**Kick-off: spot welding robot arm with its gun**

Car body shops need a floor-standing, six-axis robot arm that welds deep inside a body shell. We supply it complete with its servo-driven welding gun, 480 a year.

**Work**
- Payload is 166 kg including the gun, with its centre of mass up to 200 mm ahead of the tool flange and 200 mm off its axis.
- The wrist centre reaches at least 2.3 m from the swivel axis, all round the circle with no blind sector.
- Every joint turns at 100°/s or more. Weld position repeats within ±0.2 mm.
- With all lines fitted, the tool twists at least 180° each way.
- The gun presses 5.3 kN at the caps, opens at least 100 mm, and has a throat at least 140 mm deep and 130 mm high.

**Limits**
- Arm and gun together weigh at most 1,200 kg, for the customers' hoists. The base fits within 900 by 700 mm.
- Spatter and dripping water are normal; protection is IP54.
- Between elbow and tool flange, no line may swing where it can catch a body shell. The gun's lines must be replaceable without disturbing the other wiring.
- If control fails at full speed and load, the swivel, shoulder and elbow must still be stopped mechanically. Parts may be sacrificed.

**Interfaces**
- Bed plate: eight M20 threads, at ±277/±196 and ±196/±277 mm from the swivel axis.
- Tool flange: ISO 9409-1-125-6-M10. Caps: 16 mm, ISO 5821.
- A separate cabinet on three-phase 200 V holds the amplifiers and a 500 V, 1 kHz welding inverter. Water comes at 4 bar in 12 mm hoses.

**Making**
We are machine builders with a jobbing foundry. There will be no permanent moulds or dies, and furnace treatment of large parts goes outside.

## Design

**What the load does to each joint**

The payload weighs 166 × 9.81 = 1,630 N. I put the tool flange 290 mm from the wrist centre, so the load's lever about the bend axis is √(490² + 200²) = 529 mm, or 862 N·m. The roll axis sees the same with the wrist bent square. The twist axis sees 326 N·m. At 2.3 m reach, with the shoulder 300 mm out, the load alone puts 1,630 × 2.49 = 4,060 N·m on the shoulder.

The links are 1,130 mm for the lower arm, a 210 mm elbow offset and 1,205 mm of forearm. With the lower arm leaning its full 80°, the wrist centre is 300 + 1,113 + 1,223 = 2,636 mm from the swivel axis.

**Keeping the lines off the car body**

A hose pack strapped outside the forearm is simple, but it swings and catches window frames. I run the lines through the middle of the roll and twist joints instead, in steel tubes of 50 mm bore.

That decides the wrist drives. Motors behind the elbow would keep weight back, but their concentric shafts would fill the space the lines need. So the bend and twist motors ride at the wrist. The bend motor lies across a pocket in the forearm. In line with its reducer it would stick out by its own 200 mm length, so a 25 mm toothed belt over 335 mm centres joins them, tensioned by an eccentric idler.

**Holding the arm up at full stretch**

A counterweight 0.5 m behind the shoulder would need 4,060 / (9.81 × 0.5) = 830 kg for the load alone, most of the mass limit. A larger drive would have to carry the arm's weight too, all day. I use a 32 kN nitrogen spring inside the hollow lower arm, pinned to the turret and to the arm. At 80° forward its line passes 209 mm from the axis and gives 6,700 N·m. At 60° back it gives 133 mm and 4,240 N·m.

**Six drives from two motor sizes**

All reducers are bought cycloidal units, chosen for low backlash under shock. Torque is the reducer's limit or motor × ratio × 0.85, whichever is less; the wrist ratings are set a little lower still.

- Swivel: 28.7 N·m motor, 3,100 N·m rated and 7,800 peak. It lifts nothing and only accelerates. The motor stands aside and drives a 103-tooth wheel, leaving the centre for the cables.
- Shoulder: 28.7 × 201 × 0.85 = 4,900 N·m. I estimate 4,890 in the worst pose after the spring's help.
- Elbow: 4,200 N·m. The load asks 1,630 × 1.74 = 2,840, and an estimated 79 kg of forearm and wrist at 0.8 m adds 620.
- Roll and bend: 9.5 N·m motors, 951 N·m allowed against 862 plus the wrist's own weight, an estimated 30 kg at 0.13 m, or 40 N·m.
- Twist: 490 N·m against 326.

The roll reducer's bearings alone carry the forearm. They are taper rollers for 6,700 N·m of tilt, against an estimated 5,900 while the elbow accelerates.

**Iron below the elbow, aluminium beyond it**

Base, turret and lower arm are ductile iron. Elbow housing, forearm and wrist body are A356 aluminium, because weight there loads the shoulder and elbow; their T6 treatment is done outside. Weldments would need many formed plates and stress relief before boring. Sand casting suits 480 a year and gives the hollow shapes directly. It asks for 1.5° of draft, 3 mm of machining stock and openings to carry the cores. Nominal walls are 15 mm in the lower arm and 12 mm in the forearm. Hardened washers spread the screw loads at the roll reducer's case and the bend reducer's carrier.

Gears are hobbed and case-hardened 16MnCr5, pins turned 42CrMo4, and covers and brackets laser-cut sheet.

**Stopping an arm that runs away**

A fixed swivel stop takes its own width out of the circle. Mine is a slide that the turret's dog pushes to either end of a guide, so ±180° remains. A 30 × 30 × 3 steel tube at each end crumples at an estimated 105 kN, or 350 MPa over its 301 mm². An estimated 5.6 kJ overrun shortens it by 53 mm, of 55 available, if the motor is cut off.

The elbow has urethane bumpers of 80 × 42 mm, and the shoulder one of 100 × 92 mm at the back. Forward, the arm's hood leaves too little room for urethane, so an aluminium slug of 32 × 40 mm is squashed and replaced.

**A gun that keeps its drive near the flange**

A C gun puts its actuator over the weld, 745 mm out. An X gun puts it at the root. The rod acts 184 mm from the pivot and the caps 408 mm, so 5.3 kN needs 11.7 kN at the rod. The 5 mm lead screw is good for 13 kN, and the motor gives that briefly. A 52 mm stroke swings the jaw 16°.

The gun arms are 38 mm CuCr1Zr bars. At the holder's face they see 5,300 × 165 mm on a section modulus of 5,140 mm³, or 170 MPa. The transformer sits on the gun, because welding current at low voltage would need conductors far too thick for a 50 mm tube. Phenolic shims and bushes insulate both holders.

**Lines that twist, and the one that wears**

The main harness rises through an 80 mm bore at the swivel, with 1,120 mm free to take the twist. At the elbow it ends on a plate of bulkhead couplings. From there the gun's harness slides free for 2,220 mm to the flange, sharing roll, bend and twist over its whole length. It will wear first. Its plugs pass through the tubes, except the transformer's, which is fitted in place. Water splits at the gun into parallel branches for the transformer and each arm.

**Building it and looking after it**

The base is closed, then takes its cable tube, swivel stop and reducer. The turret goes on next, then the lower arm with the spring already inside, then elbow, forearm, wrist and flange. The gun is built separately and held by four M10 screws and two dowels. The main harness is tied through the base's open mouth before the connector panel closes it. Each reducer has a grease nipple and a drain, and a gauge that pins two reamed holes in line zeroes each axis. A backup battery keeps the encoders' counts with power off.

**Check against the brief**

- Payload: static torque is met at the swivel, elbow and twist. Roll and bend keep only 5% (902 of 951 N·m) on a guessed wrist weight, without the forearm's own imbalance about the roll axis; both must be worked out from real weights before release. The shoulder has almost no margin (4,890 of 4,900 N·m, estimated) and is to be tested.
- Reach: met, 2,636 mm. Full circle: met, ±180°.
- Speed: the gearing allows it; the slowest joint is the shoulder at 115°/s, with its motor at 3,850 rpm. But 6 kW at 28.7 N·m means 2,000 rpm, and 100°/s there takes 3,350: the maker's torque curve must show that the large motors reach it under load.
- Repeatability and IP54: to be tested.
- Tool twist: ±205° by layout. Harness life is to be tested, since some bends are tighter than usual practice.
- Gun force: met at peak torque, 13 kN × 0.45 = 5.9 kN; the continuous rating gives only 2.4 kN, so the motor can squeeze for (5.4 / 11.7)² = 21% of the time. Whether the welding cycle keeps to that has to be worked out. Opening: met, about 119 mm. Throat: met, 165 mm deep and 154 mm high.
- Mass: met, about 1,015 kg estimated. Base: met, 817 by 636 mm with sockets.
- Lines clear of the body: to be tested. They run inside the roll and twist joints, but lie open in the forearm's pocket and across the bend joint. Separate replacement of the gun's lines: met from the elbow on; below it they are part of the main harness, so there it is missed. Before release, either the buyer accepts replacement from the elbow on, or these lines get their own plugs at the base and their own bundle from there to the elbow. Whether the swivel's bore has room for two bundles that twist must still be checked.
- Interfaces: met, with eight M20 screws on the given pattern, six M10 threads and four spare ones on 125 mm, 16 mm caps, 200 V motors, a 500 V transformer and 12 mm hose unions. Water flow at 4 bar: to be tested.
- Mechanical stops: missed at the elbow and at the shoulder's back, where full speed and load overtax the urethane. The load alone brings ½ × 166 × 1.74² × 2.11² = 1.12 kJ to an elbow bumper, all it takes at 40% squeeze, before the forearm's share. At full stretch the shoulder's back bumper gets an estimated 4.5 kJ and takes about 3.6. Before release, steel crush tubes like the swivel's must replace the urethane at these three stops, sized for the load, the arm and a motor that still drives, and be proved at full speed and load. Their longer stroke may cost some degrees of travel, and the force they pass to the castings and the roll reducer's bearings has to be worked out. With its motor still driving, the swivel misses too: 7,800 N·m at 260 mm takes 30 kN off the tube's 105, so 5.6 kJ needs 75 mm, and there are 55. Its tubes must become longer or stronger. The swivel's tubes and the forward slug are to be tested. The forward shoulder slug may pass 375 kN into the castings, which must then be inspected. Whether the turret's pin boss, the arm's hood and the shoulder reducer's bearings stand that is to be calculated before release.

The gun can also reach the arm itself, so the controller has yet to be set with interference zones round the robot's own links, to halt before the gun enters one. The crush tubes for the elbow and the shoulder's back, the swivel's longer or stronger tubes and the separate gun lines below the elbow are not in the model yet: it still has urethane at those three stops, and still runs the gun's lines in the main harness up to the elbow.

design.py (build123d, millimetres) builds the pieces and their assembly, and ends with product, the parts list, where each made piece names the folder of its shop programs. Its other words: bodies: what moves as one, the first standing still; joins: how the copies of a body hold; joints: a tree, each at 0 in the pose drawn; stops: copies that meet at the end of a range; loops: pins that close a linkage; couples: gears, screws, belts and cables; followers: pushed along until they touch; order: each copy with the way it comes from, and how far; show: about six seconds of the product at work; stands: false if it is held, hung or bolted down; mounted: what a wall, door or bench holds; pushed: stays until it is moved on; slings: cloth or cord fast to two bodies; part_of: the larger machine; yearly: how many are made in a year; spec: the ratings, loads, sizes and flows of such a product; drives: what moves each axis; tools: tool points with their payload; harnesses: wires and cables with their ends, holds and runs, cut to length. Part 1 of 5:

FILE: design.py
"""Six-axis hollow-wrist spot welding robot, 166 kg payload, with a servo X gun.

Each link has its own frame, with its origin on its joint: X forward, Y to the robot's left, Z up.
"""
import math
from bisect import bisect
from functools import cache
from itertools import accumulate
from typing import NamedTuple

from build123d import *


FORE, AFT, LEFT, RIGHT, UP, DOWN = (1, 0, 0), (-1, 0, 0), (0, 1, 0), (0, -1, 0), (0, 0, 1), (0, 0, -1)
CUT, KEEP = Mode.SUBTRACT, Mode.INTERSECT


# ---------------------------------------------------------------- kinds of size tables

class Thread(NamedTuple):
    pitch: float
    tap_drill: float
    clearance: float
    head: float
    counterbore: float
    key: float


# ISO 261 coarse threads with the heads of ISO 4762
METRIC = {3: Thread(0.5, 2.5, 3.4, 5.5, 6.5, 2.5), 4: Thread(0.7, 3.3, 4.5, 7, 8, 3), 5: Thread(0.8, 4.2, 5.5, 8.5, 10, 4),
          6: Thread(1, 5, 6.6, 10, 11, 5), 8: Thread(1.25, 6.8, 9, 13, 14, 6), 10: Thread(1.5, 8.5, 11, 16, 18, 8),
          12: Thread(1.75, 10.2, 13.5, 18, 20, 10), 14: Thread(2, 12, 15.5, 21, 23, 12), 16: Thread(2, 14, 17.5, 24, 26, 14), 20: Thread(2.5, 17.5, 22, 30, 42, 17)}


def place(origin, z=UP, x=None):
    return Plane(origin, x_dir=x, z_dir=z).location


def point(frame, *at):
    return tuple(round(v, 4) for v in (frame * Pos(*at)).position)


def heading(frame, way):
    return tuple(round(v, 7) for v in (frame * Pos(*way)).position - frame.position)


def shifted(spots, way, by):
    return [tuple(v + w * by for v, w in zip(spot, way)) for spot in spots]


def polar(radius, angle):
    return radius * math.cos(math.radians(angle)), radius * math.sin(math.radians(angle))


def ring(radius, angles, z):
    """Spots on a circle: at the angles listed, or so many at even steps."""
    angles = [(k + 0.5) * 360 / angles for k in range(angles)] if isinstance(angles, int) else angles
    return [(*polar(radius, a), z) for a in angles]


def groups(centres, offsets):
    return [c + o for c in centres for o in offsets]


def oblong(u0, u1, v0, v1, radius=0):
    return [(u0, v0, radius), (u1, v0, radius), (u1, v1, radius), (u0, v1, radius)]


def sleeve(bore, outside, z0, z1, edge=0):
    """Half section of a ring, or of a rod if the bore is 0, with its edges chamfered."""
    r, big = bore / 2, outside / 2
    if not edge:
        return [(r, z0), (big, z0), (big, z1), (r, z1)]
    inside = [(r + edge, z1), (r, z1 - edge), (r, z0 + edge), (r + edge, z0)] if bore else [(0, z1), (0, z0)]
    return [(big - edge, z0), (big, z0 + edge), (big, z1 - edge), (big - edge, z1), *inside]


def headed(shank, length, head, height):
    """Half section of a pin whose head bears at z = 0."""
    return [(0, -length), (shank / 2 - 1, -length), (shank / 2, 1 - length), (shank / 2, 0), (head / 2, 0), (head / 2, height - 1), (head / 2 - 1, height), (0, height)]


def flanged(bore, outside, length, flange, height):
    """Half section of a bush whose flange bears at z = 0."""
    return [(bore / 2, -length), (outside / 2 - 0.5, -length), (outside / 2, 0.5 - length), (outside / 2, 0), (flange / 2, 0), (flange / 2, height), (bore / 2, height)]


class Seat(NamedTuple):
    """A round machined face or bore: its floor is at `at`, and it is cleared for `height` along `way`. A fit has a lead-in at its mouth."""
    note: str
    way: tuple
    at: tuple
    d: float
    height: float
    fit: bool = False

    def moved(self, frame):
        return self._replace(way=heading(frame, self.way), at=point(frame, *self.at))


class Pad(NamedTuple):
    """A flat machined face: an outline in `plane`, cleared from `level` to `top`."""
    note: str
    plane: Plane
    outline: list
    level: float
    top: float


class Holes(NamedTuple):
    """Holes whose mouths lie at `spots` and look along `way`. Kinds: drill, flat, ream, and tap with a thread so deep."""
    way: tuple
    spots: list
    d: float
    depth: float
    kind: str = "drill"
    thread: float = 0

    def moved(self, frame):
        return self._replace(way=heading(frame, self.way), spots=[point(frame, *s) for s in self.spots])


class Bolts(NamedTuple):
    """Screws whose heads bear at `spots` and look along `way`; they clamp `grip`, with a washer (bore, outside, thickness) if any, from counterbores `sink` deep."""
    way: tuple
    spots: list
    d: int
    length: int
    grip: float
    sink: float = 0
    washer: tuple = (0, 0, 0)

    def moved(self, frame):
        return self._replace(way=heading(frame, self.way), spots=[point(frame, *s) for s in self.spots])

    def clear(self):
        size, (_, outside, under) = METRIC[self.d], self.washer
        sunk = [Holes(self.way, shifted(self.spots, self.way, self.sink), max(size.counterbore, outside + 1), self.sink + under, "flat")] if self.sink else []
        return [*sunk, Holes(self.way, shifted(self.spots, self.way, -under), size.clearance, self.grip - under + 0.5)]

    def tapped(self, through=0):
        pitch = METRIC[self.d].pitch
        thread = math.ceil((through or self.length - self.grip) + (2 if through else 1.5) * pitch)
        return [Holes(self.way, shifted(self.spots, self.way, -self.grip), self.d, thread + math.ceil(1.6 * pitch), "tap", thread)]


class Sheet(NamedTuple):
    """Bent sheet: the line of its underside in `plane`, with the metal to the left of that line."""
    plane: Plane
    thickness: float
    path: list
    radius: float


class Bumper(NamedTuple):
    """A solid buffer on a stud. Pressed by 40% of its height, one of urethane takes 5.3 J a cubic centimetre."""
    d: float
    height: float
    edge: float
    thread: int
    stud: float


class Gear(NamedTuple):
    module: float
    teeth: int
    z0: float
    z1: float

    @property
    def tip(self):
        return self.module * (self.teeth / 2 + 1)


class Motor(NamedTuple):
    """A servo motor: its face is at z = 0, its shaft points up, and its sockets look along Y."""
    title: str
    side: float
    flange: float
    body: float
    cap: float
    cap_length: float
    spigot: float
    pitch_circle: float
    screw: int
    screw_length: int
    shaft: float
    shaft_length: float
    key: float
    key_top: float
    end_screw: int
    kg: float
    plug: int

    @property
    def bolts(self):
        return Bolts(DOWN, ring(self.pitch_circle / 2, 4, -self.flange), self.screw, self.screw_length, self.flange)

    @property
    def end_bolt(self):
        return Bolts(UP, [(0, 0, self.shaft_length + 1 + WASHER)], self.end_screw, 2 * self.end_screw, 1 + WASHER)

    @property
    def power_socket(self):
        return 0, self.side / 2 + 18, 60 - self.body

    @property
    def signal_socket(self):
        return 0, self.cap / 2 + 18, -self.body - self.cap_length / 2


class Reducer(NamedTuple):
    """A two-stage cycloidal reducer: its carrier's face is at z = 0, and the rest lies below."""
    title: str
    outer: float
    body: float
    carrier: float
    height: float
    flange: tuple
    bore: float
    sun: float
    crank: float
    geared_in_front: bool
    ratio: float
    kg: float
    case_bolts: Bolts
    carrier_bolts: Bolts
    shielded: bool = False
    raceway: float = 0  # how far the main bearings are let into the carrier

    @property
    def band(self):
        """Bottom and top of the room for the discs."""
        return -round(0.76 * self.height), -round(0.3 * self.height)

    @property
    def gears(self):
        """Bottom and top of the spur stage."""
        width = round(0.12 * self.height)
        return (-1 - width, -1) if self.geared_in_front else (1 - self.height, 1 + width - self.height)

    @property
    def grease_ways(self):
        """Radius of the holes beside the cranks, by which grease passes from one side of the reducer to the other."""
        return round(self.crank + 0.08 * self.carrier)

    @property
    def race(self):
        return (self.body + self.carrier) / 2

    @property
    def bearings(self):
        """Bottom and top of the two main bearings."""
        (low, high), width = self.band, int(0.2 * self.height) - 4
        return (high, high + width), (low - width, low)


# ---------------------------------------------------------------- axes

SHOULDER_OUT, SHOULDER_UP = 300, 590
ARM_LENGTH = 1130
ELBOW_OFFSET = 210
FOREARM_LENGTH = 1205
FLANGE_OUT = 290
POSE = {"J1": 0, "J2": -18.5, "J3": 50, "J4": -13, "J5": 44, "J6": 25}
# From lower arm upright, forearm level and wrist straight; forward and down count plus. The wrist's are those with welding cables fitted.
TRAVEL = {"J1": (-180, 180), "J2": (-60, 80), "J3": (-150, 70), "J4": (-210, 210), "J5": (-120, 120), "J6": (-205, 205)}
OVERRUN = 1  # degrees past their travel at which J1, J2 and J3 meet their stops

BASE = Rot(0, 0, -90)
TURRET = BASE * Rot(0, 0, POSE["J1"])
ARM = TURRET * Pos(SHOULDER_OUT, 0, SHOULDER_UP) * Rot(0, POSE["J2"], 0)
ELBOW = ARM * Pos(0, 0, ARM_LENGTH) * Rot(0, POSE["J3"], 0)
FOREARM = ELBOW * Pos(0, 0, ELBOW_OFFSET) * Rot(POSE["J4"], 0, 0)
WRIST = FOREARM * Pos(FOREARM_LENGTH, 0, 0) * Rot(0, POSE["J5"], 0)
GUN = WRIST * Pos(FLANGE_OUT, 0, 0) * Rot(POSE["J6"], 0, 0)

# ---------------------------------------------------------------- general sizes

DRAFT = 1.5
STOCK = 3
LEAD_IN = 0.8
PLAY = 0.06  # comes off every shaft and spigot that slides in
PRESS = 0.06
SHRINK_FIT = 0.09  # steel in aluminium that runs warm
LIGHT_PRESS = 0.03  # bearing seats, bushes, electrodes and their water tubes
JOURNAL_FIT = 0.012  # k5 and k6, under a bearing's inner ring
DOWEL_FIT = 0.015  # m6
SLIDING_SEAT = 0.015  # H7, round an outer ring
PILOT = 3  # depth of the bore that centres a reducer's carrier
SPIGOT = 6  # length of a motor's spigot
COLLAR = 7  # height of the shoulder on a motor's shaft
WASHER = 3
BACKLASH = 0.12
REAMING = 0.3  # a hole is drilled so much under its reamer
DRILL_POINT = math.tan(math.radians(20)) / 2  # height of a drill's point, in diameters
CORD = 2  # O-rings
NIPPLE, LARGE_PLUG = 8, 14  # threads of the grease nipples and plugs
ZERO_PIN, ZERO_DEPTH = 8, 10  # at each axis a gauge pins two reamed holes in line, to set the encoder
ZERO_COVER, ZERO_PAD = oblong(-8, 8, -21, 21, 3), oblong(-11, 11, -24, 24, 5)  # keeps spatter out of such a hole
ZERO_BOLTS = Bolts(UP, [(0, y, 2) for y in (-14, 14)], 4, 8, 2)
SMALL_BUMPER, BUMPER, LARGE_BUMPER = Bumper(32, 40, 1, 12, 18), Bumper(80, 42, 4, 12, 14), Bumper(100, 92, 25, 16, 20)
STOP_DOWEL_D, STOP_DOWEL_LENGTH = 16, 32  # two of them, shut in between blind holes, take the shear off each stop's screws

# ---------------------------------------------------------------- motors, reducers and gears

LARGE = Motor("AC servo motor 6 kW 28.7 Nm 200 V with 24 V brake and absolute encoder", 176, 16, 202, 104, 45, 114.3, 200, 12, 35, 35, 60, 10, 20.5, 8, 29, 40)
SMALL = Motor("AC servo motor 2.5 kW 9.5 Nm 200 V with 24 V brake and absolute encoder", 100, 13, 165, 76, 35, 95, 115, 8, 25, 19, 40, 6, 12, 6, 7.5, 23)
GUN_MOTOR = Motor("AC servo motor 1.5 kW 4.8 Nm 200 V with 24 V brake and absolute encoder", 80, 10, 160, 72, 35, 70, 90, 6, 20, 19, 40, 6, 12, 6, 4.6, 23)
GUARD_BOLTS = Bolts(FORE, [(SMALL.side / 2 + 1.5, 0, z) for z in (-85, -150)], 5, 10, 1.5)
SMALL_CLIP, LARGE_CLIP, GUIDE_RING, CLIP_BOLT = 12, 24, 40, Bolts(UP, [(0, 0, 2)], 5, 10, 2)  # bores of the cable clips

# Where their screws bear on cast aluminium, hardened washers keep the seats under 180 MPa
RV1 = Reducer("hollow cycloidal reducer 3100 Nm, ratio 42", 450, 380, 340, 105, (-85, -25), 114, 56, 98, True, 42, 92,
              Bolts(UP, ring(206, 16, -43), 14, 65, 42, 18), Bolts(UP, ring(155, [66, 55, 44, *range(318, 157, -16)], 57), 14, 80, 57, 36))
RV2 = Reducer("cycloidal reducer 4900 Nm, ratio 201", 325, 284, 250, 105, (-93, -43), 58, 28, 62, True, 201, 54,
              Bolts(UP, ring(152, 16, -43), 12, 70, 50), Bolts(UP, ring(110, groups((0, 90, 180, 270), (-24, -8, 8, 24)), 32), 14, 55, 32), True)
RV3 = Reducer("cycloidal reducer 4200 Nm, ratio 185", 330, 284, 226, 100, (-58, -12), 58, 28, 62, False, 185, 49,
              Bolts(UP, ring(153, 16, -26), 12, 55, 32, 14), Bolts(UP, ring(97, groups((60, 180, 300), (-30, -15, 0, 15, 30)), 46), 12, 65, 46, 14))
# Its bearings alone carry the forearm: 3100 Nm with the rated load, and 5900 while J3 comes up to speed in 0.4 s
RV4 = Reducer("hollow cycloidal reducer 1180 Nm, ratio 56, on taper roller bearings for 6700 Nm of tilt", 256, 220, 196, 90, (-84, -42), 68, 33, 53, True, 56, 24,
              Bolts(DOWN, ring(119, 16, -106), 8, 40, 22, washer=(8.4, 17, 2)), Bolts(DOWN, ring(80, groups((60, 180, 300), (-27, -9, 9, 27)), -81), 8, 100, 81, 9), True, 9)
RV5 = Reducer("cycloidal reducer 1000 Nm, ratio 131", 224, 180, 152, 66, (-34, -14), 26, 12, 38, False, 131, 13,
              Bolts(UP, ring(101, 16, -23), 8, 25, 11, 9), Bolts(UP, ring(62, groups((60, 180, 300), (-25, 0, 25)), 31), 10, 45, 31, 44, (10.5, 22, 3)))
RV6 = Reducer("hollow cycloidal reducer 500 Nm, ratio 38", 172, 140, 120, 56, (-33, -15), 68, 33, 45, False, 38, 6,
              Bolts(UP, ring(78, 12, -22), 6, 25, 11, 7), Bolts(UP, ring(50, 12, 14), 8, 25, 14, 48))
CASE_SETBACK = 6
CRANKS = (0, 120, 240)

J1_WHEEL, J1_PINION = Gear(2.5, 103, 25, 50), Gear(2.5, 25, 31, LARGE.shaft_length + 1)
WRIST_WHEEL, WRIST_PINION = Gear(1.5, 88, 19, 35), Gear(1.5, 40, 21, SMALL.shaft_length + 1)
J1_TUBE, J1_TUBE_BORE, WRIST_TUBE, WRIST_TUBE_BORE = 90, 80, 55, 50
# bore, outside and width
J1_BEARING, WRIST_BEARING, J5_BEARING, EYE_BEARING = (100, 125, 13), (65, 85, 10), (25, 47, 12), (35, 72, 28)  # 6820, 6813, 6005, BS2-2207-2RS
J1_SEAL, WRIST_SEAL, J5_SEAL = (J1_TUBE, 110, 10), (WRIST_TUBE, 72, 7), (25, 40, 7)  # DIN 3760
BEAD, BEAD_GROOVE, BUSH_SPLIT = 0.5, 3, 4  # a guide bush is squeezed shut at its split, and its bead springs into a groove of the cable tube
WHEEL_SHOULDER = 3
WHEEL_PILOT = 6  # from the cable tube to the ground recess that centres a wheel on its input gear
J1_WHEEL_BOLTS = Bolts(UP, ring(66, 6, J1_WHEEL.z0 + 16), 8, 30, 16, 9)
WRIST_WHEEL_BOLTS = Bolts(UP, ring(43, 6, WRIST_WHEEL.z0 + 10), 5, 20, 10, 6)
LARGE_WASHER, SMALL_WASHER = 44, 28
PULLEY_TEETH, PULLEY_D, PULLEY_FROM, PULLEY_TO = 40, 62.5, 28, 59  # HTD 5M
J5_SHAFT_END = Pos(0, 0, 10)  # the reducer's shaft is so much longer than the motor's
BELT_CENTRES, BELT_SLOPE, BELT_WIDTH, BELT_BACK = 335, 6, 25, 1.8
# An idler on an eccentric bends one span in by BELT_DIP degrees; half a turn takes up 7 mm of belt
BELT_DIP, IDLER, IDLER_THROW, IDLER_FOOT, IDLER_HEIGHT = 14.2, (25, 47, 28), 7, 5, 29.5
IDLER_SECTION = [(0, 0), (15, 0), (15, IDLER_FOOT), *[((IDLER[0] + JOURNAL_FIT) / 2, z) for z in (IDLER_FOOT, IDLER_HEIGHT - LEAD_IN)], (IDLER[0] / 2 - LEAD_IN, IDLER_HEIGHT), (0, IDLER_HEIGHT)]
IDLER_BOLT = Bolts(UP, [(0, IDLER_THROW, IDLER_HEIGHT)], 6, 40, IDLER_HEIGHT)
IDLER_CUTS = [*IDLER_BOLT.clear(), Holes(UP, [(0, -IDLER_THROW, IDLER_HEIGHT)], 4, 10)]  # the second takes a pin to turn it by


def belt_dip(radius):
    """Where two lines that leave the pulleys at this radius meet, across the line of centres."""
    return (BELT_CENTRES / 2 * math.sin(math.radians(BELT_DIP)) - radius) / math.cos(math.radians(BELT_DIP))


def geared_motor(side, wheel, pinion):
    """Where the motor of a centre wheel stands; the pinion overhangs the wheel by 2 or 3."""
    return side * place((wheel.module * (wheel.teeth + pinion.teeth) / 2, 0, wheel.z1 + pinion.z0 + 2), DOWN, AFT)


def wheel_section(gear, tube, bearing):
    r, hub, top = tube / 2 + 1, (bearing[0] + JOURNAL_FIT) / 2, gear.z1 + WHEEL_SHOULDER + bearing[2]
    pilot = tube / 2 + WHEEL_PILOT
    return [(r, gear.z0 + PILOT), (pilot, gear.z0 + PILOT), (pilot, gear.z0 + 0.5), (pilot + 0.5, gear.z0),
            (gear.tip, gear.z0), (gear.tip, gear.z1), (hub + 3, gear.z1), (hub + 3, gear.z1 + WHEEL_SHOULDER), (hub, gear.z1 + WHEEL_SHOULDER),
            (hub, top - 1.3), (hub - LEAD_IN, top - 0.5), (r, top - 0.5)]


def pinion_section(gear, motor):
    r = motor.shaft / 2
    return [(r + LEAD_IN, COLLAR), (r + 8, COLLAR), (r + 9, COLLAR + 1), (r + 9, gear.z0), (gear.tip, gear.z0), (gear.tip, gear.z1), (r, gear.z1), (r, COLLAR + LEAD_IN)]


def bead(d, z, width=BEAD_GROOVE - 0.2):
    """The corners of a guide bush's bead, or of the groove for it, going up."""
    return [(d / 2, z - width / 2), (d / 2 + BEAD, z - width / 2), (d / 2 + BEAD, z + width / 2), (d / 2, z + width / 2)]


def tube_section(outside, bore, seat, length, grooves, press=PRESS):
    """The long lead-in at its free end opens the lip of its seal."""
    r, big = bore / 2, outside / 2
    return [(r + LEAD_IN, 0), (big - 0.5, 0), (big + press / 2, 1.5), (big + press / 2, seat), (big, seat + 1), (big, length - 4), (big - 1, length),
            (r + LEAD_IN, length), (r, length - LEAD_IN), *[corner for z in grooves for corner in bead(bore, z, BEAD_GROOVE)][::-1], (r, LEAD_IN)]


# Each drive's place, in the frame of the link before its joint (IN) and of the link after it (OUT)
J1_FACE, J1_MOTOR_ANGLE = 275, -125
J1_IN = J1_OUT = Rot(0, 0, J1_MOTOR_ANGLE) * Pos(0, 0, J1_FACE)
J2_OUT = place((0, -48, 0), RIGHT, FORE)
J2_IN = Pos(SHOULDER_OUT, 0, SHOULDER_UP) * J2_OUT
J3_OUT = place((0, 128, 0), LEFT, FORE)
J3_IN = Pos(0, 0, ARM_LENGTH) * J3_OUT
J4_OUT = place((213, 0, 0), AFT, UP)
J4_FLANGE = J4_OUT * Pos(0, 0, RV4.flange[0])
J4_IN = Pos(0, 0, ELBOW_OFFSET) * J4_OUT
J5_OUT = place((0, -66, 0), LEFT, FORE)
J5_IN = Pos(FOREARM_LENGTH, 0, 0) * J5_OUT
FLANGE_HEIGHT = 62
J6_OUT = place((-FLANGE_HEIGHT, 0, 0), FORE, LEFT)
J6_IN = Pos(FLANGE_OUT, 0, 0) * J6_OUT
J6_GEAR_SIDE = J6_IN * place((0, 0, -RV6.height), DOWN, FORE)
J1_MOTOR = geared_motor(J1_OUT, J1_WHEEL, J1_PINION)
J2_MOTOR = J2_IN * place((0, 0, RV2.carrier_bolts.grip), DOWN, RIGHT)
J3_WALL = 24
J3_MOTOR = J3_OUT * place((0, 0, -RV3.height - 2 - J3_WALL), UP, AFT)
J4_MOTOR = geared_motor(J4_IN, WRIST_WHEEL, WRIST_PINION) * Rot(0, 0, 180)
J5_MOTOR_Y = -128
J5_MOTOR_X, J5_MOTOR_Z = FOREARM_LENGTH - polar(BELT_CENTRES, BELT_SLOPE)[0], -polar(BELT_CENTRES, BELT_SLOPE)[1]
J5_MOTOR = place((J5_MOTOR_X, J5_MOTOR_Y, J5_MOTOR_Z), RIGHT, UP)
J5_SHAFT = place((FOREARM_LENGTH, J5_MOTOR_Y, 0), RIGHT, UP)
BELT_AT = J5_SHAFT * Rot(0, 0, BELT_SLOPE) * Pos(0, 0, (PULLEY_FROM + PULLEY_TO) / 2)
IDLER_AT = BELT_AT * Pos(belt_dip((PULLEY_D + IDLER[1]) / 2 + BELT_BACK), BELT_CENTRES / 2, -IDLER[2] / 2 - IDLER_FOOT)
J6_MOTOR = geared_motor(J6_GEAR_SIDE, WRIST_WHEEL, WRIST_PINION) * Rot(0, 0, 180)
J1_TUBE_AT, J4_TUBE_AT, J6_TUBE_AT = J1_IN * Pos(0, 0, -129), J4_FLANGE * Pos(0, 0, -23), J6_OUT * place((0, 0, 11), DOWN, FORE)
J1_TUBE_LENGTH, J4_TUBE_LENGTH, J6_TUBE_LENGTH = 238, 168, 126
J6_GROMMET, GROMMET_WIDTH, GROMMET_BORE = J6_TUBE_AT * Pos(0, 0, 30), 16, 26
J1_GROOVES, J4_GROOVES, J6_GROOVES = (GROMMET_WIDTH / 2, J1_TUBE_LENGTH - GROMMET_WIDTH / 2), (4, J4_TUBE_LENGTH - 10), (J6_TUBE_LENGTH - 12,)
J1_TUBE_SECTION = tube_section(J1_TUBE, J1_TUBE_BORE, 22, J1_TUBE_LENGTH, J1_GROOVES)
J4_TUBE_SECTION = tube_section(WRIST_TUBE, WRIST_TUBE_BORE, 15, J4_TUBE_LENGTH, J4_GROOVES, SHRINK_FIT)
J6_TUBE_SECTION = tube_section(WRIST_TUBE, WRIST_TUBE_BORE, 11, J6_TUBE_LENGTH, J6_GROOVES)
J1_GROMMETS, J1_GROMMET_BORE = [J1_TUBE_AT * Pos(0, 0, z - GROMMET_WIDTH / 2) for z in J1_GROOVES], 70
J1_GROMMET_SECTION = [(J1_GROMMET_BORE / 2, 0), (J1_TUBE_BORE / 2, 0), *bead(J1_TUBE_BORE, GROMMET_WIDTH / 2), (J1_TUBE_BORE / 2, GROMMET_WIDTH), (J1_GROMMET_BORE / 2, GROMMET_WIDTH)]
# Bell-mouthed bushes keep the harnesses off the ends of the wrist's tubes
MOUTH_BORE, MOUTH_HALF = 46, 15
MOUTH_SECTION = [(WRIST_TUBE_BORE / 2, -MOUTH_HALF), *bead(WRIST_TUBE_BORE, 0), (WRIST_TUBE_BORE / 2, MOUTH_HALF), (WRIST_TUBE_BORE / 2 - 0.6, MOUTH_HALF), (MOUTH_BORE / 2, 8, 25),
                 (MOUTH_BORE / 2, -8, 25), (WRIST_TUBE_BORE / 2 - 0.6, -MOUTH_HALF)]
J4_MOUTHS, J6_MOUTH = [J4_TUBE_AT * Pos(0, 0, z) for z in J4_GROOVES], J6_TUBE_AT * Pos(0, 0, J6_GROOVES[0])


def case_seats(rv, frame, face):
    """Face and bore for a reducer's case."""
    depth = rv.height + rv.flange[0] + 2
    return [Seat("reducer face", UP, (0, 0, rv.flange[0]), face, 12).moved(frame), Seat("reducer bore", UP, (0, 0, -rv.height - 2), rv.body, depth, True).moved(frame)]


def carrier_seats(rv, frame, face, depth=20):
    """Rim and pilot bore for a reducer's carrier."""
    return [Seat("carrier rim", DOWN, (0, 0, -PILOT), face, depth).moved(frame), Seat("carrier seat", DOWN, (0, 0, 0), rv.carrier, PILOT, True).moved(frame)]


def wheel_seats(wheel, bearing, seal, frame):
    """The stepped bore for a centre wheel, its bearing and the seal of the cable tube. The bearing's outer ring slides in."""
    floor = wheel.z1 + WHEEL_SHOULDER
    return [s.moved(frame) for s in (Seat("wheel room", DOWN, (0, 0, floor), 2 * wheel.tip + 3, floor),
                                     Seat("bearing seat", DOWN, (0, 0, floor + bearing[2]), bearing[1] + SLIDING_SEAT, bearing[2], True),
                                     Seat("seal seat", DOWN, (0, 0, floor + bearing[2] + seal[2] + 1), seal[1], seal[2] + 1, True),
                                     Seat("tube hole", DOWN, (0, 0, floor + bearing[2] + seal[2] + 16), seal[0] + 4, 15))]


def motor_seats(motor, frame, pinion=None, through=0):
    """Spigot bore, pinion room and threads for a motor."""
    room = [Seat("pinion room", DOWN, (0, 0, pinion.z1 + 2 + WASHER + motor.end_screw), 2 * pinion.tip + 4, pinion.z1 + WASHER + motor.end_screw - SPIGOT + 1)] if pinion else []
    depth = through + 4 if through else SPIGOT + 1
    return [s.moved(frame) for s in (Seat("motor spigot", DOWN, (0, 0, depth), motor.spigot, depth, True), *room, *motor.bolts.tapped(through))]


def zero_hole(way, at, depth=ZERO_DEPTH, d=ZERO_PIN):
    return Holes(way, [at], d, depth, "ream")


def covered_zero_hole(frame):
    return [h.moved(frame) for h in (zero_hole(UP, (0, 0, 0)), *ZERO_BOLTS.tapped())]


def bumper_thread(bumper, frame):
    return Holes(UP, [(0, 0, 0)], bumper.thread, bumper.stud + 7, "tap", bumper.stud + 3).moved(frame)


def dowel_holes(way, spots):
    return Holes(way, spots, STOP_DOWEL_D, STOP_DOWEL_LENGTH / 2 + 1, "ream")


def grease_port(frame, depth, spot_faced=True, d=NIPPLE):
    face = [Holes(UP, [(0, 0, 11)], 16, 11, "flat")] if spot_faced else []
    return [h.moved(frame) for h in (*face, Holes(UP, [(0, 0, 0)], d, depth, "tap", d + math.ceil(1.5 * METRIC[d].pitch)))]


# ---------------------------------------------------------------- stop block of J3

STOP_HALF, STOP_LENGTH, STOP_HEIGHT = 30, 84, 90
STOP_BACK, J3_STOP_RADIUS = 27, 215  # the block stands so far behind and below J3
STOP_LEAD = 10  # degrees about J3 by which its front is drawn out, to halt the forearm clear of the lower arm's hood at any roll
STOP_TURN = Pos(STOP_BACK, J3_STOP_RADIUS) * Rot(0, 0, STOP_LEAD) * Pos(-STOP_BACK, -J3_STOP_RADIUS)
BESIDE_STOP = [turn * place((STOP_HALF * way[0], 0, 50), way) for turn, way in ((STOP_TURN, FORE), (Location(), AFT))]
STOP_FRONT = BESIDE_STOP[0].position
STOP_OUTLINE = [*[(-STOP_HALF, y, 4) for y in (STOP_LENGTH / 2, -STOP_LENGTH / 2)],
                *[(STOP_FRONT.X + (STOP_FRONT.Y - y) * math.tan(math.radians(STOP_LEAD)), y, 4) for y in (-STOP_LENGTH / 2, STOP_LENGTH / 2)]]
STOP_BOLTS = Bolts(UP, [(x, y, 77) for x in (-16, 16) for y in (-28, 28)], 12, 100, 77, STOP_HEIGHT - 77)
STOP_DOWELS = [(x, 0, 0) for x in (-15, 15)]
STOP_CUTS = [*STOP_BOLTS.clear(), dowel_holes(DOWN, STOP_DOWELS), *[bumper_thread(BUMPER, at) for at in BESIDE_STOP]]
STOP_PAD = oblong(-STOP_HALF - 16, STOP_HALF + 16, -STOP_LENGTH / 2 - 16, STOP_LENGTH / 2 + 16, 12)

# ---------------------------------------------------------------- base

FOOT_HEIGHT = 32
FOOT_QUARTER = [(334, 140, 30), (316, 214, 40), (216, 318, 40)]
FOOT = [(sx * x, sy * y, r) for sx, sy in ((1, 1), (-1, 1), (-1, -1), (1, -1)) for x, y, r in FOOT_QUARTER[::sx * sy]]
DRUM = [(0, 0), (285, 0), (284, FOOT_HEIGHT - 1), (254, FOOT_HEIGHT + 3, 18), (232, 145, 60), (226, 165), (225, 193), (0, 193)]
DRUM_ROOM = [(0, -20), (226, -20), (224, 36, 20), (202, 138, 25), (36, 138, 6), (36, 171, 4), (186, 171, 4), (187, 200), (0, 200)]
BOX_FRONT = 368
BATTERY_BOX, BATTERY_BOX_TOP = oblong(190, BOX_FRONT, -136, 136, 10), 156
BOX_FLARE = ([(150, -215), (326, -144), (326, 144), (150, 215)], [(150, -150), (322, -124), (322, 124), (150, 150)])
FLARE_ROOM = {20: [(140, 104), (316, 106), (316, 126), (140, 196)], 130: [(140, 104), (310, 106), (310, 116), (140, 142)]}
CONNECTOR_BOX, CONNECTOR_BOX_TOP = oblong(-416, -308, -287, 287, 12), 166
TUNNEL, TUNNEL_TOP = oblong(-330, -140, -164, 164, 12), 156
BOX_FLOOR = 16
PANEL_FACE = -410
ANCHOR_A, ANCHOR_B = 277, 196
ANCHOR_BOLTS = Bolts(UP, [(sx * x, sy * y, FOOT_HEIGHT - 2) for x, y in ((ANCHOR_A, ANCHOR_B), (ANCHOR_B, ANCHOR_A)) for sx in (1, -1) for sy in (1, -1)], 20, 65, FOOT_HEIGHT + STOCK, 4)
JACK_HOLES = Holes(UP, ring((ANCHOR_A + ANCHOR_B) / math.sqrt(2), 4, FOOT_HEIGHT), 20, FOOT_HEIGHT + 10, "tap", FOOT_HEIGHT + 6)  # for levelling screws
FRONT_FACE = Pos(BOX_FRONT, 0, -STOCK) * Rot(0, -DRAFT, 0)
BATTERY_COVER = Sheet(Plane.XZ, 2, [(236, BATTERY_BOX_TOP), *[(BOX_FRONT - (z + STOCK) * math.tan(math.radians(DRAFT)), z) for z in (BATTERY_BOX_TOP, 24)]], 2)
BATTERY_COVER_BOLTS = [Bolts(UP, [(x, y, BATTERY_BOX_TOP + 2) for x in (250, 346) for y in (-106, 106)], 6, 12, 2),
                       Bolts(FORE, [(2, y, 45) for y in (-110, 110)], 6, 12, 2).moved(FRONT_FACE)]
LID_BOLTS = Bolts(UP, [(x, y, CONNECTOR_BOX_TOP + 3) for x in (-392, -330) for y in (-268, 268)], 6, 16, 3)
PANEL, PANEL_THICKNESS = oblong(-220, 220, 3, 152, 6), 4  # Y and Z; with it off, both hands reach the harness in the tunnel
PANEL_BOLTS = Bolts(AFT, [(PANEL_FACE - PANEL_THICKNESS, y, z) for y in (-207, 207) for z in (16, 78, 140)], 6, 12, PANEL_THICKNESS)
SOCKETS = [place((PANEL_FACE - PANEL_THICKNESS, y, 78), AFT, UP) for y in (-140, -62, 62, 140)]  # signals, small motors, large motors, welding current
SIGNAL_SOCKET, POWER_SOCKET = 70, 103  # between the screws of bulkhead housings 6B and 16B
SOCKET_SIZES = [SIGNAL_SOCKET, *3 * [POWER_SOCKET]]
UNIONS, UNION_THREAD = [place((PANEL_FACE - PANEL_THICKNESS, 0, z), AFT, UP) for z in (52, 100)], 20
MAIN_HOSE, WRIST_HOSE, MAIN_BORE, BRANCH_HOSE, BRANCH_BORE = 12, 10, 7.5, 8, 6  # hoses 12x9, 10x7.5 and 8x6, and the bores of their fittings
BULKHEAD_HALF, LOCK_NUTS = 18, {16: 19, 20: 24, 25: 30, 40: 46}  # thread: across flats
TONGUE = Sheet(Plane.XZ, 4, [(-392, BOX_FLOOR), (-345, BOX_FLOOR), (-320, 23), (-215, 23)], 4)  # carries the harness
TONGUE_BOLTS = Bolts(UP, [(x, 0, BOX_FLOOR + TONGUE.thickness) for x in (-382, -364)], 5, 10, TONGUE.thickness)
FLOOR_PLATE_D, FLOOR_RECESS = 490, 8  # closes the base; the harness's slack for J1 lies on it
FLOOR_BOLTS = Bolts(DOWN, ring(237, (0, 72, 135, 225, 288), FLOOR_RECESS - 2), 5, 10, 2)
# Water from a leak, or from the boot, leaves through the floor plate and a channel under the foot's right side
WEEP_HOLES, DRAIN_CHANNEL, DRAIN_DEPTH = Holes(UP, ring(208, 12, FLOOR_RECESS), 10, FLOOR_RECESS), oblong(-80, 80, -336, -216, 12), 5
DOG_FROM, DOG_TO, DOG_HALF = 236, 276, 33
# The turret's dog drags a slide to either end of its guide, so that J1 stops just past a half turn each way.
GUIDE_AT, GUIDE_HEIGHT = Pos(-260, 0, TUNNEL_TOP), 45
SLIDE_WIDTH, SLIDE_LENGTH, SLIDE_HEIGHT, SLIDE_CORNER, SLIDE_PLAY = 32, 44, 66, 3, 0.2
SLIDE_LIP, SLIDE_TOE, SLIDE_FOOT = 5, 26, 12
SLIDE_TRAVEL = DOG_HALF + SLIDE_LENGTH / 2 + (SLIDE_WIDTH / 2 - SLIDE_CORNER - GUIDE_AT.position.X) * math.tan(math.radians(OVERRUN))
CRUSH_SIDE, CRUSH_WALL, CRUSH_CORNER, CRUSH_LENGTH, CRUSH_STROKE = 30, 3, 6, 85, 55
CRUSH_TUBES = [place((0, SLIDE_LENGTH / 2 * way[1], SLIDE_FOOT + CRUSH_SIDE / 2), UP, way) for way in (RIGHT, LEFT)]
CRUSH_BOLT = Bolts(UP, [(14, 0, CRUSH_WALL - CRUSH_SIDE / 2)], 5, 10, CRUSH_WALL)
CRUSH_CUTS = [Holes(UP, shifted(CRUSH_BOLT.spots, UP, CRUSH_SIDE - CRUSH_WALL), 10, CRUSH_WALL + 1), *CRUSH_BOLT.clear()]
SLIDE_THREADS = [h for at in CRUSH_TUBES for h in CRUSH_BOLT.moved(at).tapped(SLIDE_FOOT)]
GUIDE_HALF = [(29, 98, 14), (48, 114, 6), (48, 182, 6), (-48, 182, 6)]
GUIDE = [*GUIDE_HALF, *[(x, -y, r) for x, y, r in GUIDE_HALF[::-1]]]
GUIDE_BOLTS = Bolts(UP, [(x, y, 32) for x in (-34, 34) for y in (-130, 130)], 12, 50, 32, GUIDE_HEIGHT - 32)
GUIDE_DOWELS = [(-35, y, 0) for y in (-85, 85)]
SLOT_END = SLIDE_TRAVEL + SLIDE_LENGTH / 2 + CRUSH_LENGTH


def slide_outline(wider=0, longer=0, corner=7):
    x, y = SLIDE_WIDTH / 2 + wider, SLIDE_LENGTH / 2 + longer
    return oblong(-x, x, -y, y, corner)


def socket_bolts(size):
    return Bolts(UP, [(x, y, 4) for x in (-size / 2, size / 2) for y in (-16, 16)], 4, 8, 4)


GUIDE_CUTS = [Pad("room for the slide's foot", Plane.XY, slide_outline(SLIDE_LIP + 0.5, SLIDE_TOE + SLIDE_TRAVEL + CRUSH_STROKE), SLIDE_FOOT + SLIDE_PLAY, 0),
              Pad("slot", Plane.XY, slide_outline(SLIDE_PLAY, SLIDE_TRAVEL + CRUSH_LENGTH), SLIDE_FOOT - 1, GUIDE_HEIGHT),
              *[Pad("flat end of the slot", Plane(Rot(0, 0, turn)), oblong(-23, 23, SLOT_END - 18, SLOT_END, 7), SLIDE_FOOT - 1, GUIDE_HEIGHT) for turn in (0, 180)],
              *GUIDE_BOLTS.clear(), dowel_holes(DOWN, GUIDE_DOWELS)]
SOCKET_BOLTS = [socket_bolts(size).moved(at) for size, at in zip(SOCKET_SIZES, SOCKETS)]
BOARD_AT, BOARD_SIZE, BOARD_THICKNESS, SPACER = Pos(304, 42, BOX_FLOOR + 10), (66, 84), 1.6, 10
BOARD_BOLTS = Bolts(UP, [(x, y, BOARD_THICKNESS) for x in (-27, 27) for y in (-36, 36)], 3, 6, BOARD_THICKNESS)
SPACER_STUDS = Bolts(UP, shifted(BOARD_BOLTS.spots, DOWN, BOARD_THICKNESS + SPACER), 3, 6, 0).moved(BOARD_AT)
BATTERY_AT = Pos(304, -48, BOX_FLOOR)
BATTERY_BOLTS = Bolts(UP, [(0, y, 3) for y in (-34, 34)], 4, 10, 3)
RELIEF = Sheet(Plane.XZ, 3, [(214, 75), (238, 75), (262, 48), (262, BOX_FLOOR), (298, BOX_FLOOR)], 3)  # takes the cables' pull off the board's plugs
RELIEF_BOLTS = Bolts(UP, [(x, 24, BOX_FLOOR + RELIEF.thickness) for x in (280, 291)], 4, 10, RELIEF.thickness)
EARTH_BOLT = Bolts(UP, [(-355, 236, BOX_FLOOR + 1.5)], 6, 10, 1.5)  # clamps the earth wire's ring to bare iron
J1_DRAIN = J1_IN * Rot(0, 0, 45) * place((230, 0, -119), FORE, UP)
J1_ZERO_X = 35
BASE_CUTS = [
    Pad("foot", Plane.XY, oblong(-430, 382, -336, 336, 12), 0, -STOCK - 1), Pad("drain channel", Plane.XY, DRAIN_CHANNEL, DRAIN_DEPTH, 0),
    Seat("floor recess", DOWN, (0, 0, FLOOR_RECESS), FLOOR_PLATE_D + 2, FLOOR_RECESS), *FLOOR_BOLTS.tapped(), *case_seats(RV1, J1_IN, 460),
    Seat("tube seat", UP, point(J1_TUBE_AT, 0, 0, 0), J1_TUBE, 22, True), Seat("cable hole", UP, (0, 0, 134), J1_TUBE_BORE + 2, 12),
    Pad("battery box rim", Plane.XY, oblong(232, 378, -148, 148, 12), BATTERY_BOX_TOP, BATTERY_BOX_TOP + STOCK + 1),
    Pad("connector box rim", Plane.XY, oblong(-426, -298, -298, 298, 12), CONNECTOR_BOX_TOP, CONNECTOR_BOX_TOP + STOCK + 1),
    *[Pad("guide pad", Plane(GUIDE_AT), oblong(*edges, 12), 0, STOCK + 1) for edges in ((-50, 30, -178, 178), (4, 52, 90, 178), (4, 52, -178, -90))],
    *GUIDE_BOLTS.moved(GUIDE_AT).tapped(), dowel_holes(UP, GUIDE_DOWELS).moved(GUIDE_AT), zero_hole(RIGHT, (J1_ZERO_X, -223.5, 178)),
    *ANCHOR_BOLTS.clear(), JACK_HOLES, *RV1.case_bolts.moved(J1_IN).tapped(), *[h for b in BATTERY_COVER_BOLTS for h in b.tapped()], *LID_BOLTS.tapped(), *PANEL_BOLTS.tapped(14),
    *SPACER_STUDS.tapped(), *BATTERY_BOLTS.moved(BATTERY_AT).tapped(), *RELIEF_BOLTS.tapped(), *TONGUE_BOLTS.tapped(), *EARTH_BOLT.tapped(),
    *grease_port(J1_DRAIN, 66, False), Holes(FORE, [(12, 0, -58)], 6, 12).moved(J1_DRAIN)]

# ---------------------------------------------------------------- turret

PLATE = [(266, 0), (258, 240, 30), (246, 330, 12), (-70, 330, 30), (-232, 200, 80), (-252, 0), (-238, -190, 90), (-130, -268, 90), (70, -255, 90), (256, -172, 30)]
PLATE_UNDER, PLATE_TOP = 279, 326
CHEEK_RADIUS, CHEEK_FACE = 185, 55
PEDESTAL = [(112, 283, 8), (295, 283, 20), (408, 336, 25), (484, 418, 20), (484, 474, 10), (430, 500, 20), (118, 585, 8)]
CHEEK_SLOPE = [(-62, 780), (-62, 732), (-166, 480, 200), (-188, 270), (-300, 270), (-300, 780)]  # flat at the top for the vises
CHEEK_ROOT, CHEEK_ROOT_SIDE = [(58, 350), (58, 360), (96, 366, 50), (124, 480), (132, 480), (132, 350)], -80  # blends the cheek's back into the gear case
PEDESTAL_ROOM = [(134, 350, 8), (192, 350, 8), (204, 305, 8), (288, 305, 15), (396, 356, 15), (464, 428, 10), (464, 465, 8), (136, 540, 8)]
CORE_HOLE = place((420, 0, 378), (1, 0, -0.5), LEFT)  # carries the core of the pedestal
LOWER_PIN, UPPER_PIN = (368, 385), (-85, 725)  # X and Z, in the turret and in the lower arm
BALANCER_Y, LOWER_EYE_WIDTH, UPPER_EYE_WIDTH, EYE_GAP = 172, 54, 40, 3
PIN_D, PIN_STEP, PIN_LENGTH, PIN_BOSS = 35, 42, 138, 46
STRUT = [(110, 318, 0), (110, 290, 0), (300, 286, 20), (391, 350, 0), (365, 426, 0), (262, 352, 90)]
STRUT_RIB = [(236, 296, 6), (296, 294, 16), (366, 340, 4), (346, 352, 4), (292, 316, 30), (236, 316, 6)]
LOWER_PIN_AT, UPPER_PIN_AT = place((LOWER_PIN[0], 240, LOWER_PIN[1]), LEFT, FORE), place((UPPER_PIN[0], 268, UPPER_PIN[1]), LEFT, FORE)
PIN_BOLTS = Bolts(UP, ring(27, 4, 4), 6, 16, 4, 6)
# Each eye's bearing lies between the step of its pin and a spacer, on a pad that is faced through the bore for that step
LOWER_PAD, UPPER_PAD = (BALANCER_Y - width / 2 - EYE_GAP + 1 for width in (LOWER_EYE_WIDTH, UPPER_EYE_WIDTH))


def pin_section(frame):
    step, small = BALANCER_Y + EYE_BEARING[2] / 2 - frame.position.Y, (PIN_D - 0.03) / 2
    return [(0, -PIN_LENGTH), (small - 1, -PIN_LENGTH), (small, 1 - PIN_LENGTH), (small, step), *headed(PIN_STEP - 0.03, -step, 68, 10)[1:]]


def pin_cuts(frame, face, width, pad, depth):
    """The face for a pin's head, the pad for its spacer, and its two bores."""
    top = frame.position.Y
    return [cut.moved(frame) for cut in (Seat("pin face", UP, (0, 0, 0), face, 6), Seat("spacer pad", UP, (0, 0, pad - top), PIN_STEP - 0.8, STOCK),
                                         Holes(UP, [(0, 0, 0)], PIN_STEP, top - BALANCER_Y - width / 2, "ream"), Holes(UP, [(0, 0, pad - top)], PIN_D, depth, "ream"), *PIN_BOLTS.tapped())]


LOWER_PIN_SECTION, UPPER_PIN_SECTION = pin_section(LOWER_PIN_AT), pin_section(UPPER_PIN_AT)
LOWER_PIN_CUTS, UPPER_PIN_CUTS = pin_cuts(LOWER_PIN_AT, 2 * PIN_BOSS + 6, LOWER_EYE_WIDTH, LOWER_PAD, 113), pin_cuts(UPPER_PIN_AT, 80, UPPER_EYE_WIDTH, UPPER_PAD, 38)
FORK_LUGS = [(x, 344, 302) for x in (216, -37)]
DOG = [(-122, 272), (122, 272), (122, 256), (42, 252, 12), (DOG_HALF, 226, 12), (DOG_HALF, 205, 4), (-DOG_HALF, 205, 4), (-DOG_HALF, 226, 12), (-42, 252, 12), (-122, 256)]  # Y and Z
DOG_BOLTS = Bolts(DOWN, [((DOG_FROM + DOG_TO) / 2, y, 257) for y in (-100, -62, 62, 100)], 12, 35, 15, 6)
DOG_DOWELS = [((DOG_FROM + DOG_TO) / 2, y, DOG[0][1]) for y in (-20, 20)]
J2_STOP = Pos(68, BALANCER_Y, 348)  # the bumper's seat
J2_ZERO_ANGLE = -42
POST_TIE = 720  # the harness twists freely from the base up to here
CABLE_POST = Sheet(Plane.YZ, 8, [(27, POST_TIE + 25), (27, 540), (60, 480), (60, 358), (132, 358)], 15)
BOOT_BORE = 85  # as free: it is stretched over the cable tube
BOOT_NECK = 76  # wider than the tube's bushes, so that the harness turns in those and clear of the rubber
BOOT_SECTION = [(BOOT_BORE / 2, -16), (56, -16), (BOOT_NECK / 2 + 3, 70), (BOOT_NECK / 2 + 3, 82), (BOOT_NECK / 2, 82), (BOOT_NECK / 2, 70), (47, 14), (BOOT_BORE / 2, 6)]
POST_BOLTS = Bolts(UP, [(x, 108, CABLE_POST.path[-1][1] + CABLE_POST.thickness) for x in (-20, 20)], 8, 20, CABLE_POST.thickness)
CABLE_BRACKET, BRACKET_LENGTH = Sheet(Plane.YZ, 3, [(24, 58), (24, 0), (62, 0)], 3), 140  # the bundle runs along X
BRACKET_BOLTS = Bolts(UP, [(x, 48, 3) for x in (-50, 50)], 8, 16, 3)
BUNDLE_UP = 34
TURRET_BRACKET = Pos(-178, 212, 330) * Rot(0, 0, 225)
TOOLING_HOLES = [Holes(UP, [(120, 290, 340), (-228, 50, 340), (72, -215, 340)], 11, 68), Holes(LEFT, [(234, CHEEK_FACE, 370), (276, CHEEK_FACE, 380)], 11, 25)]
TURRET_NIPPLE = place((-95, 60, 358))
J2_DRAIN = J2_IN * Rot(0, 0, 146) * place((CHEEK_RADIUS - 1, 0, 8), FORE, UP)  # from the room in front of the motor
TURRET_CUTS = [
    *carrier_seats(RV1, J1_OUT, 420), *wheel_seats(J1_WHEEL, J1_BEARING, J1_SEAL, J1_OUT),
    Pad("dog pad", Plane.XY, oblong(DOG_FROM - 14, DOG_TO + 14, -142, 142, 12), DOG[0][1], DOG[0][1] - 8),
    Seat("J1 motor face", DOWN, (0, 0, 0), 258, 10).moved(J1_MOTOR), *motor_seats(LARGE, J1_MOTOR, J1_PINION),
    Pad("post pad", Plane.XY, oblong(-44, 44, 40, 150, 12), CABLE_POST.path[-1][1], 368),
    Pad("bracket pad", Plane(TURRET_BRACKET), oblong(-84, 84, 10, 76, 12), 0, 12),
    Seat("J2 carrier seat", DOWN, (0, 0, 0), RV2.carrier, PILOT).moved(J2_IN),
    Seat("J2 motor face", DOWN, (0, 0, 0), 250, 8).moved(J2_MOTOR), *motor_seats(LARGE, J2_MOTOR, through=RV2.carrier_bolts.grip),
    Seat("bumper seat", UP, (0, 0, 0), LARGE_BUMPER.d + 4, 17).moved(J2_STOP), bumper_thread(LARGE_BUMPER, J2_STOP), zero_hole(RIGHT, (J1_ZERO_X, -258, 302)),
    *LOWER_PIN_CUTS, *RV1.carrier_bolts.moved(J1_OUT).clear(), *RV2.carrier_bolts.moved(J2_IN).clear(), *DOG_BOLTS.tapped(), dowel_holes(DOWN, DOG_DOWELS),
    *POST_BOLTS.tapped(), *BRACKET_BOLTS.moved(TURRET_BRACKET).tapped(), Holes(LEFT, FORK_LUGS, 20, 38, "tap", 30), Holes(LEFT, [(x, 330, 302) for x in (172, 7)], 8, 18, "tap", 15),
    zero_hole(LEFT, (212, CHEEK_FACE, 0), 14, 14).moved(Pos(SHOULDER_OUT, 0, SHOULDER_UP) * Rot(0, -J2_ZERO_ANGLE, 0)), *TOOLING_HOLES,
    *grease_port(TURRET_NIPPLE, 34), *grease_port(J2_DRAIN, 130, False, LARGE_PLUG)]

# ---------------------------------------------------------------- lower arm

ARM_WALL = 15
# height, back and front, inner and outer side, fullness of the outer and the inner half
ARM_ROWS = [(-40, -231, 306, 62, 272, 2.3, 3.2), (90, -228, 296, 62, 274, 2.3, 3.2), (180, -223, 250, 66, 277, 2.3, 3.2), (300, -213, 198, 73, 282, 2.4, 3.2),
            (420, -203, 158, 81, 288, 2.5, 3.2), (540, -195, 128, 89, 294, 2.6, 3.4), (640, -189, 112, 98, 299, 2.7, 3.6), (750, -181, 103, 131, 303, 2.8, 4),
            (850, -175, 101, 133, 305, 3, 4), (950, -170, 108, 133, 305, 3.2, 4), (1030, -167, 134, 133, 303, 3.6, 4), (1085, -165, 158, 133, 300, 4, 4),
            (1130, -164, 164, 133, 298, 4, 4), (1180, -156, 156, 133, 296, 4, 4), (1230, -130, 130, 133, 290, 4, 4), (1270, -85, 85, 136, 275, 3.5, 3.5),
            (1292, -26, 26, 146, 240, 3, 3)]
# Inside, the wall swells toward the disc and sweeps round into the hood's back: height, Y of its flat, X where that ends, and X and Y of the heel
FOOT_SWELL = [(-20, 106, -90, -172, 155), (70, 106, -130, -192, 114), (340, 82, -130, -205, 88)]
ARM_ROOM_TOP = [(-200, 1080), (200, 985), (200, 1200), (-200, 1200)]
HOOD_EDGE = [(-280, -18), (0, 44, 900), (350, 136)]
HEAD_SLOPE = [(320, 935), (262, 1110, 600), (196, 1310), (340, 1310)]  # Y and Z
ARM_DISC = [(0, -122), (90, -120, 40), (130, -104), (138, -104), (139, -90), (163, -90), (165, -128, 10), (100, -152, 200), (0, -156)]  # about J2
DISC_NECK = [(-194, -45, 40), (-118, -105, 10), (-122, 20, 10), (142, 20, 10), (178, 140, 10), (-195, 140, 10)]  # its heel backs the hood and runs out into the disc's rim

HEEL_COVE = [(76, -70), (86, -70), (96, -5, 45), (170, 3), (170, 10), (76, 10)]  # between the hood's underside and the heel: Y, and height above the hood's edge
HEEL_COVE_LENGTH = 230
HOOD_CORNER = [(110, 40, 22), (264, 70, 22), (258, 142, 50), (210, 226, 80), (110, 280, 22)]
ZERO_BOSS, ZERO_BOSS_AT = [(0, -36), (25, -36), (19, 0, 5), (0, 0)], Rot(0, -J2_ZERO_ANGLE, 0) * place((138, 102, 0), LEFT)
DISC_PAD = oblong(56, 88, 44, 88, 8)
SCOOP = [(0, 49), (128, 49, 14), (142, 190), (0, 190)]  # about J3
ARM_WINDOW = oblong(-28, 70, 104, 180, 18)
ARM_EAR = [(-130, 1170, 8), (-246, 1272, 16), (-218, 1308, 16), (-40, 1262, 8)]
EAR_HALF, EAR_BACK, EAR_UP = 13, 212, 150  # its zeroing hole meets the elbow's when the forearm is in line with the arm
EAR_HOLE_AT = place((-EAR_BACK, BALANCER_Y + EAR_HALF, ARM_LENGTH + EAR_UP), LEFT)
# The turret as the arm sees it at either stop: a lug meets the turret's bumper, and a bumper under the hood meets the turret's pin boss
LEANING_BACK, LEANING_FORWARD = (Rot(0, -end - side * OVERRUN, 0) * Pos(-SHOULDER_OUT, 0, -SHOULDER_UP) for end, side in zip(TRAVEL["J2"], (-1, 1)))
STOP_LUG = [(*point(LEANING_BACK * J2_STOP, x, 0, LARGE_BUMPER.height + z)[::2], r) for x, z, r in ((-28, 0, 10), (56, 0, 0), (56, 16, 0), (-34, 68, 0))]
FRONT_BUMPER_AT = Pos(0, 0, PIN_BOSS + 1 + SMALL_BUMPER.height) * place(point(LEANING_FORWARD, LOWER_PIN[0], 89, LOWER_PIN[1]), DOWN, FORE)
# The hood leaves this bumper too little room for urethane: it is of ductile aluminium, which an overrun upsets, and is changed afterwards
STUD_RELIEF, STUD_RELIEF_WIDTH = 9.4, 3
SMALL_BUMPER_SECTION = headed(SMALL_BUMPER.thread, SMALL_BUMPER.stud, SMALL_BUMPER.d, SMALL_BUMPER.height)
BUMPER_PAD, BUMPER_ROOM = oblong(-54, 36, -22, 34, 6), [(-36, -38), (54, -38, 6), (54, 44, 6), (-36, 44)]
BUMPER_COVE = 18  # where the bumper's room meets the disc's neck
J3_STOP = place((-STOP_BACK, 124, ARM_LENGTH - J3_STOP_RADIUS), RIGHT, FORE)
ARM_BRACKETS = [place((-8, y, z), LEFT, UP) for y, z in ((290, 262), (306, 690))]
SPARE_PADS = [(92, 285, 345), (-122, 300, 640), (-70, 280, 62)]
ARM_NIPPLES = [J2_OUT * place((*polar(105, -75), -147), DOWN), J3_IN * place((45, 0, 47))]
ARM_CUTS = [
    *case_seats(RV2, J2_OUT, 336), *carrier_seats(RV3, J3_IN, 312),
    Seat("grease room", UP, (0, 0, -RV2.height - 5), 230, 3).moved(J2_OUT), Seat("grease room", DOWN, (0, 0, 3), 2 * RV3.grease_ways + 6, 3).moved(J3_IN),
    *UPPER_PIN_CUTS, Pad("stop pad", Plane(J3_STOP), STOP_PAD, 0, STOCK + 1), *STOP_BOLTS.moved(J3_STOP).tapped(24), dowel_holes(UP, STOP_DOWELS).moved(J3_STOP),
    bumper_thread(SMALL_BUMPER, FRONT_BUMPER_AT), zero_hole(UP, (0, 0, 0), 14).moved(ZERO_BOSS_AT), zero_hole(UP, (0, 0, 0), 2 * EAR_HALF + 1).moved(EAR_HOLE_AT),
    *[Pad("bracket pad", Plane(at), oblong(-84, 84, 14, 80, 12), 0, 6) for at in ARM_BRACKETS], *[h for at in ARM_BRACKETS for h in BRACKET_BOLTS.moved(at).tapped()],
    *[Holes(LEFT, [(x - 24, y, z), (x + 24, y, z)], 8, 13, "tap", 10) for x, y, z in SPARE_PADS],
    *RV2.case_bolts.moved(J2_OUT).tapped(), *RV3.carrier_bolts.moved(J3_IN).clear(),
    *[h for at in ARM_NIPPLES for h in grease_port(at, 54)]]

# The gas spring: lengths from its upper pin inside
CYLINDER_D, CYLINDER_BORE, CYLINDER_FROM, CYLINDER_TO, ROD_D = 110, 90, 100, 650, 50
EYE_RADIUS, EYE_NECK, EYE_SOCKET, ROD_STUB = 60, 74, 52, 36
EYE_OUTLINE = [(-EYE_RADIUS, -EYE_RADIUS, EYE_RADIUS - 1), (EYE_RADIUS, -EYE_RADIUS, EYE_RADIUS - 1), (EYE_RADIUS, 22, 60), (34, EYE_NECK, 5), (-34, EYE_NECK, 5), (-EYE_RADIUS, 22, 60)]
UPPER_SPACER, LOWER_SPACER = (sleeve(PIN_D + 0.3, PIN_STEP, EYE_BEARING[2] / 2, BALANCER_Y - pad - 0.3, 0.5) for pad in (UPPER_PAD, LOWER_PAD))
EYE_SHOULDER, CIRCLIP, CIRCLIP_GROOVE, GROOVE_WIDTH = 65, 2.5, 75, 2.65  # DIN 472
EYE_GROOVE = sleeve(0, CIRCLIP_GROOVE, EYE_BEARING[2] / 2, EYE_BEARING[2] / 2 + GROOVE_WIDTH)
EYE_NIPPLE = place((EYE_RADIUS, 0, 0), FORE)
EYE_BOLT = Bolts(FORE, [((ROD_STUB - PLAY) / 2 + 16, 63, 0)], 8, 16, 2)  # its tip bears on the rod while its head stands 2 clear
EYE_CUTS = [Seat("bearing seat", UP, (0, 0, -EYE_BEARING[2] / 2), EYE_BEARING[1] - LIGHT_PRESS, (LOWER_EYE_WIDTH + EYE_BEARING[2]) / 2, True),
            Seat("pin hole", DOWN, (0, 0, 1 - EYE_BEARING[2] / 2), EYE_SHOULDER, (LOWER_EYE_WIDTH - EYE_BEARING[2]) / 2 + 1),
            Seat("rod socket", LEFT, (0, EYE_SOCKET - 1, 0), ROD_STUB, EYE_NECK - EYE_SOCKET + 1, True),
            Holes(FORE, shifted(EYE_BOLT.spots, FORE, 12), 14, 12 + EYE_BOLT.grip, "flat"), *EYE_BOLT.tapped(14), *grease_port(EYE_NIPPLE, 25, False)]
PIN_ABOVE, PIN_BELOW = Vector(point(ARM, UPPER_PIN[0], BALANCER_Y, UPPER_PIN[1])), Vector(point(TURRET, LOWER_PIN[0], BALANCER_Y, LOWER_PIN[1]))
BALANCER_LENGTH = (PIN_ABOVE - PIN_BELOW).length
BALANCER = place(PIN_ABOVE, PIN_BELOW - PIN_ABOVE, heading(ARM, LEFT)) * Rot(0, 0, -90)
EYE_AT = BALANCER * place((0, 0, BALANCER_LENGTH), RIGHT, AFT)

# ---------------------------------------------------------------- elbow

J3_BARREL = [(0, -144), (167, -144, 3), (169, -128), (167, -55), (139, -55), (138, -99, 4), (0, -99)]
J4_BARREL = [(0, -43), (127, -43), (128, 30, 14), (80, 61, 10), (0, 61)]
J4_ROOM = [(0, -62), (110, -62), (109, -6), (66, -6), (65, 35), (24, 35), (24, 80), (0, 80)]
ELBOW_BOX, ELBOW_BOX_FACE = [(126, -113, 10), (254, -113, 10), (248, 62, 14), (200, 108, 14), (126, 108, 10)], -84
ELBOW_BOX_BACK = [(70, -113, 22), (254, -113, 22), (248, 62, 24), (200, 108, 24), (70, 108, 22)]
ELBOW_BOX_ROOM = [(143, -96, 12), (237, -96, 12), (232, 50, 12), (200, 84, 12), (143, 84, 12)]


def stop_face(end, side, root, behind=0, radii=(120, J3_STOP_RADIUS + 35)):
    """Inner and outer corner of the elbow's face that meets a bumper at this end of J3, at the level `root` where its draft begins."""
    frame, bumper = Rot(0, -end - side * OVERRUN, 0), (J3_STOP * BESIDE_STOP[0]).position
    reach = STOP_HALF + BUMPER.height + behind - max(bumper.Y - BUMPER.d / 2 + BUMPER.edge - root, 0) * math.tan(math.radians(DRAFT))
    return [(*point(frame, J3_STOP.position.X + side * reach, 0, -radius)[::2], 6) for radius in radii]


# Neck, deck, shoulder and side wall tie the J4 barrel into the J3 barrel over a third of its round
ELBOW_SIDE, DECK_SIDE, SHOULDER_FROM, GUSSET_FROM, LUG_TOP = 98, -50, 40, 80, 110
ELBOW_DECK = [(215, 90, 4), (215, 178, 4), (-10, 168, 10), (-10, 120, 4), (90, 90, 4)]
DECK_RIB, DECK_RIB_FROM = [(60, 160), (60, 168), (140, 182, 50), (156, 240), (160, 240), (160, 160)], -33  # blends the deck's free edge into the J4 barrel
ELBOW_NECK = [*stop_face(TRAVEL["J3"][1] + STOP_LEAD, 1, 0), (240, 128, 10), *ELBOW_DECK[1:4]]
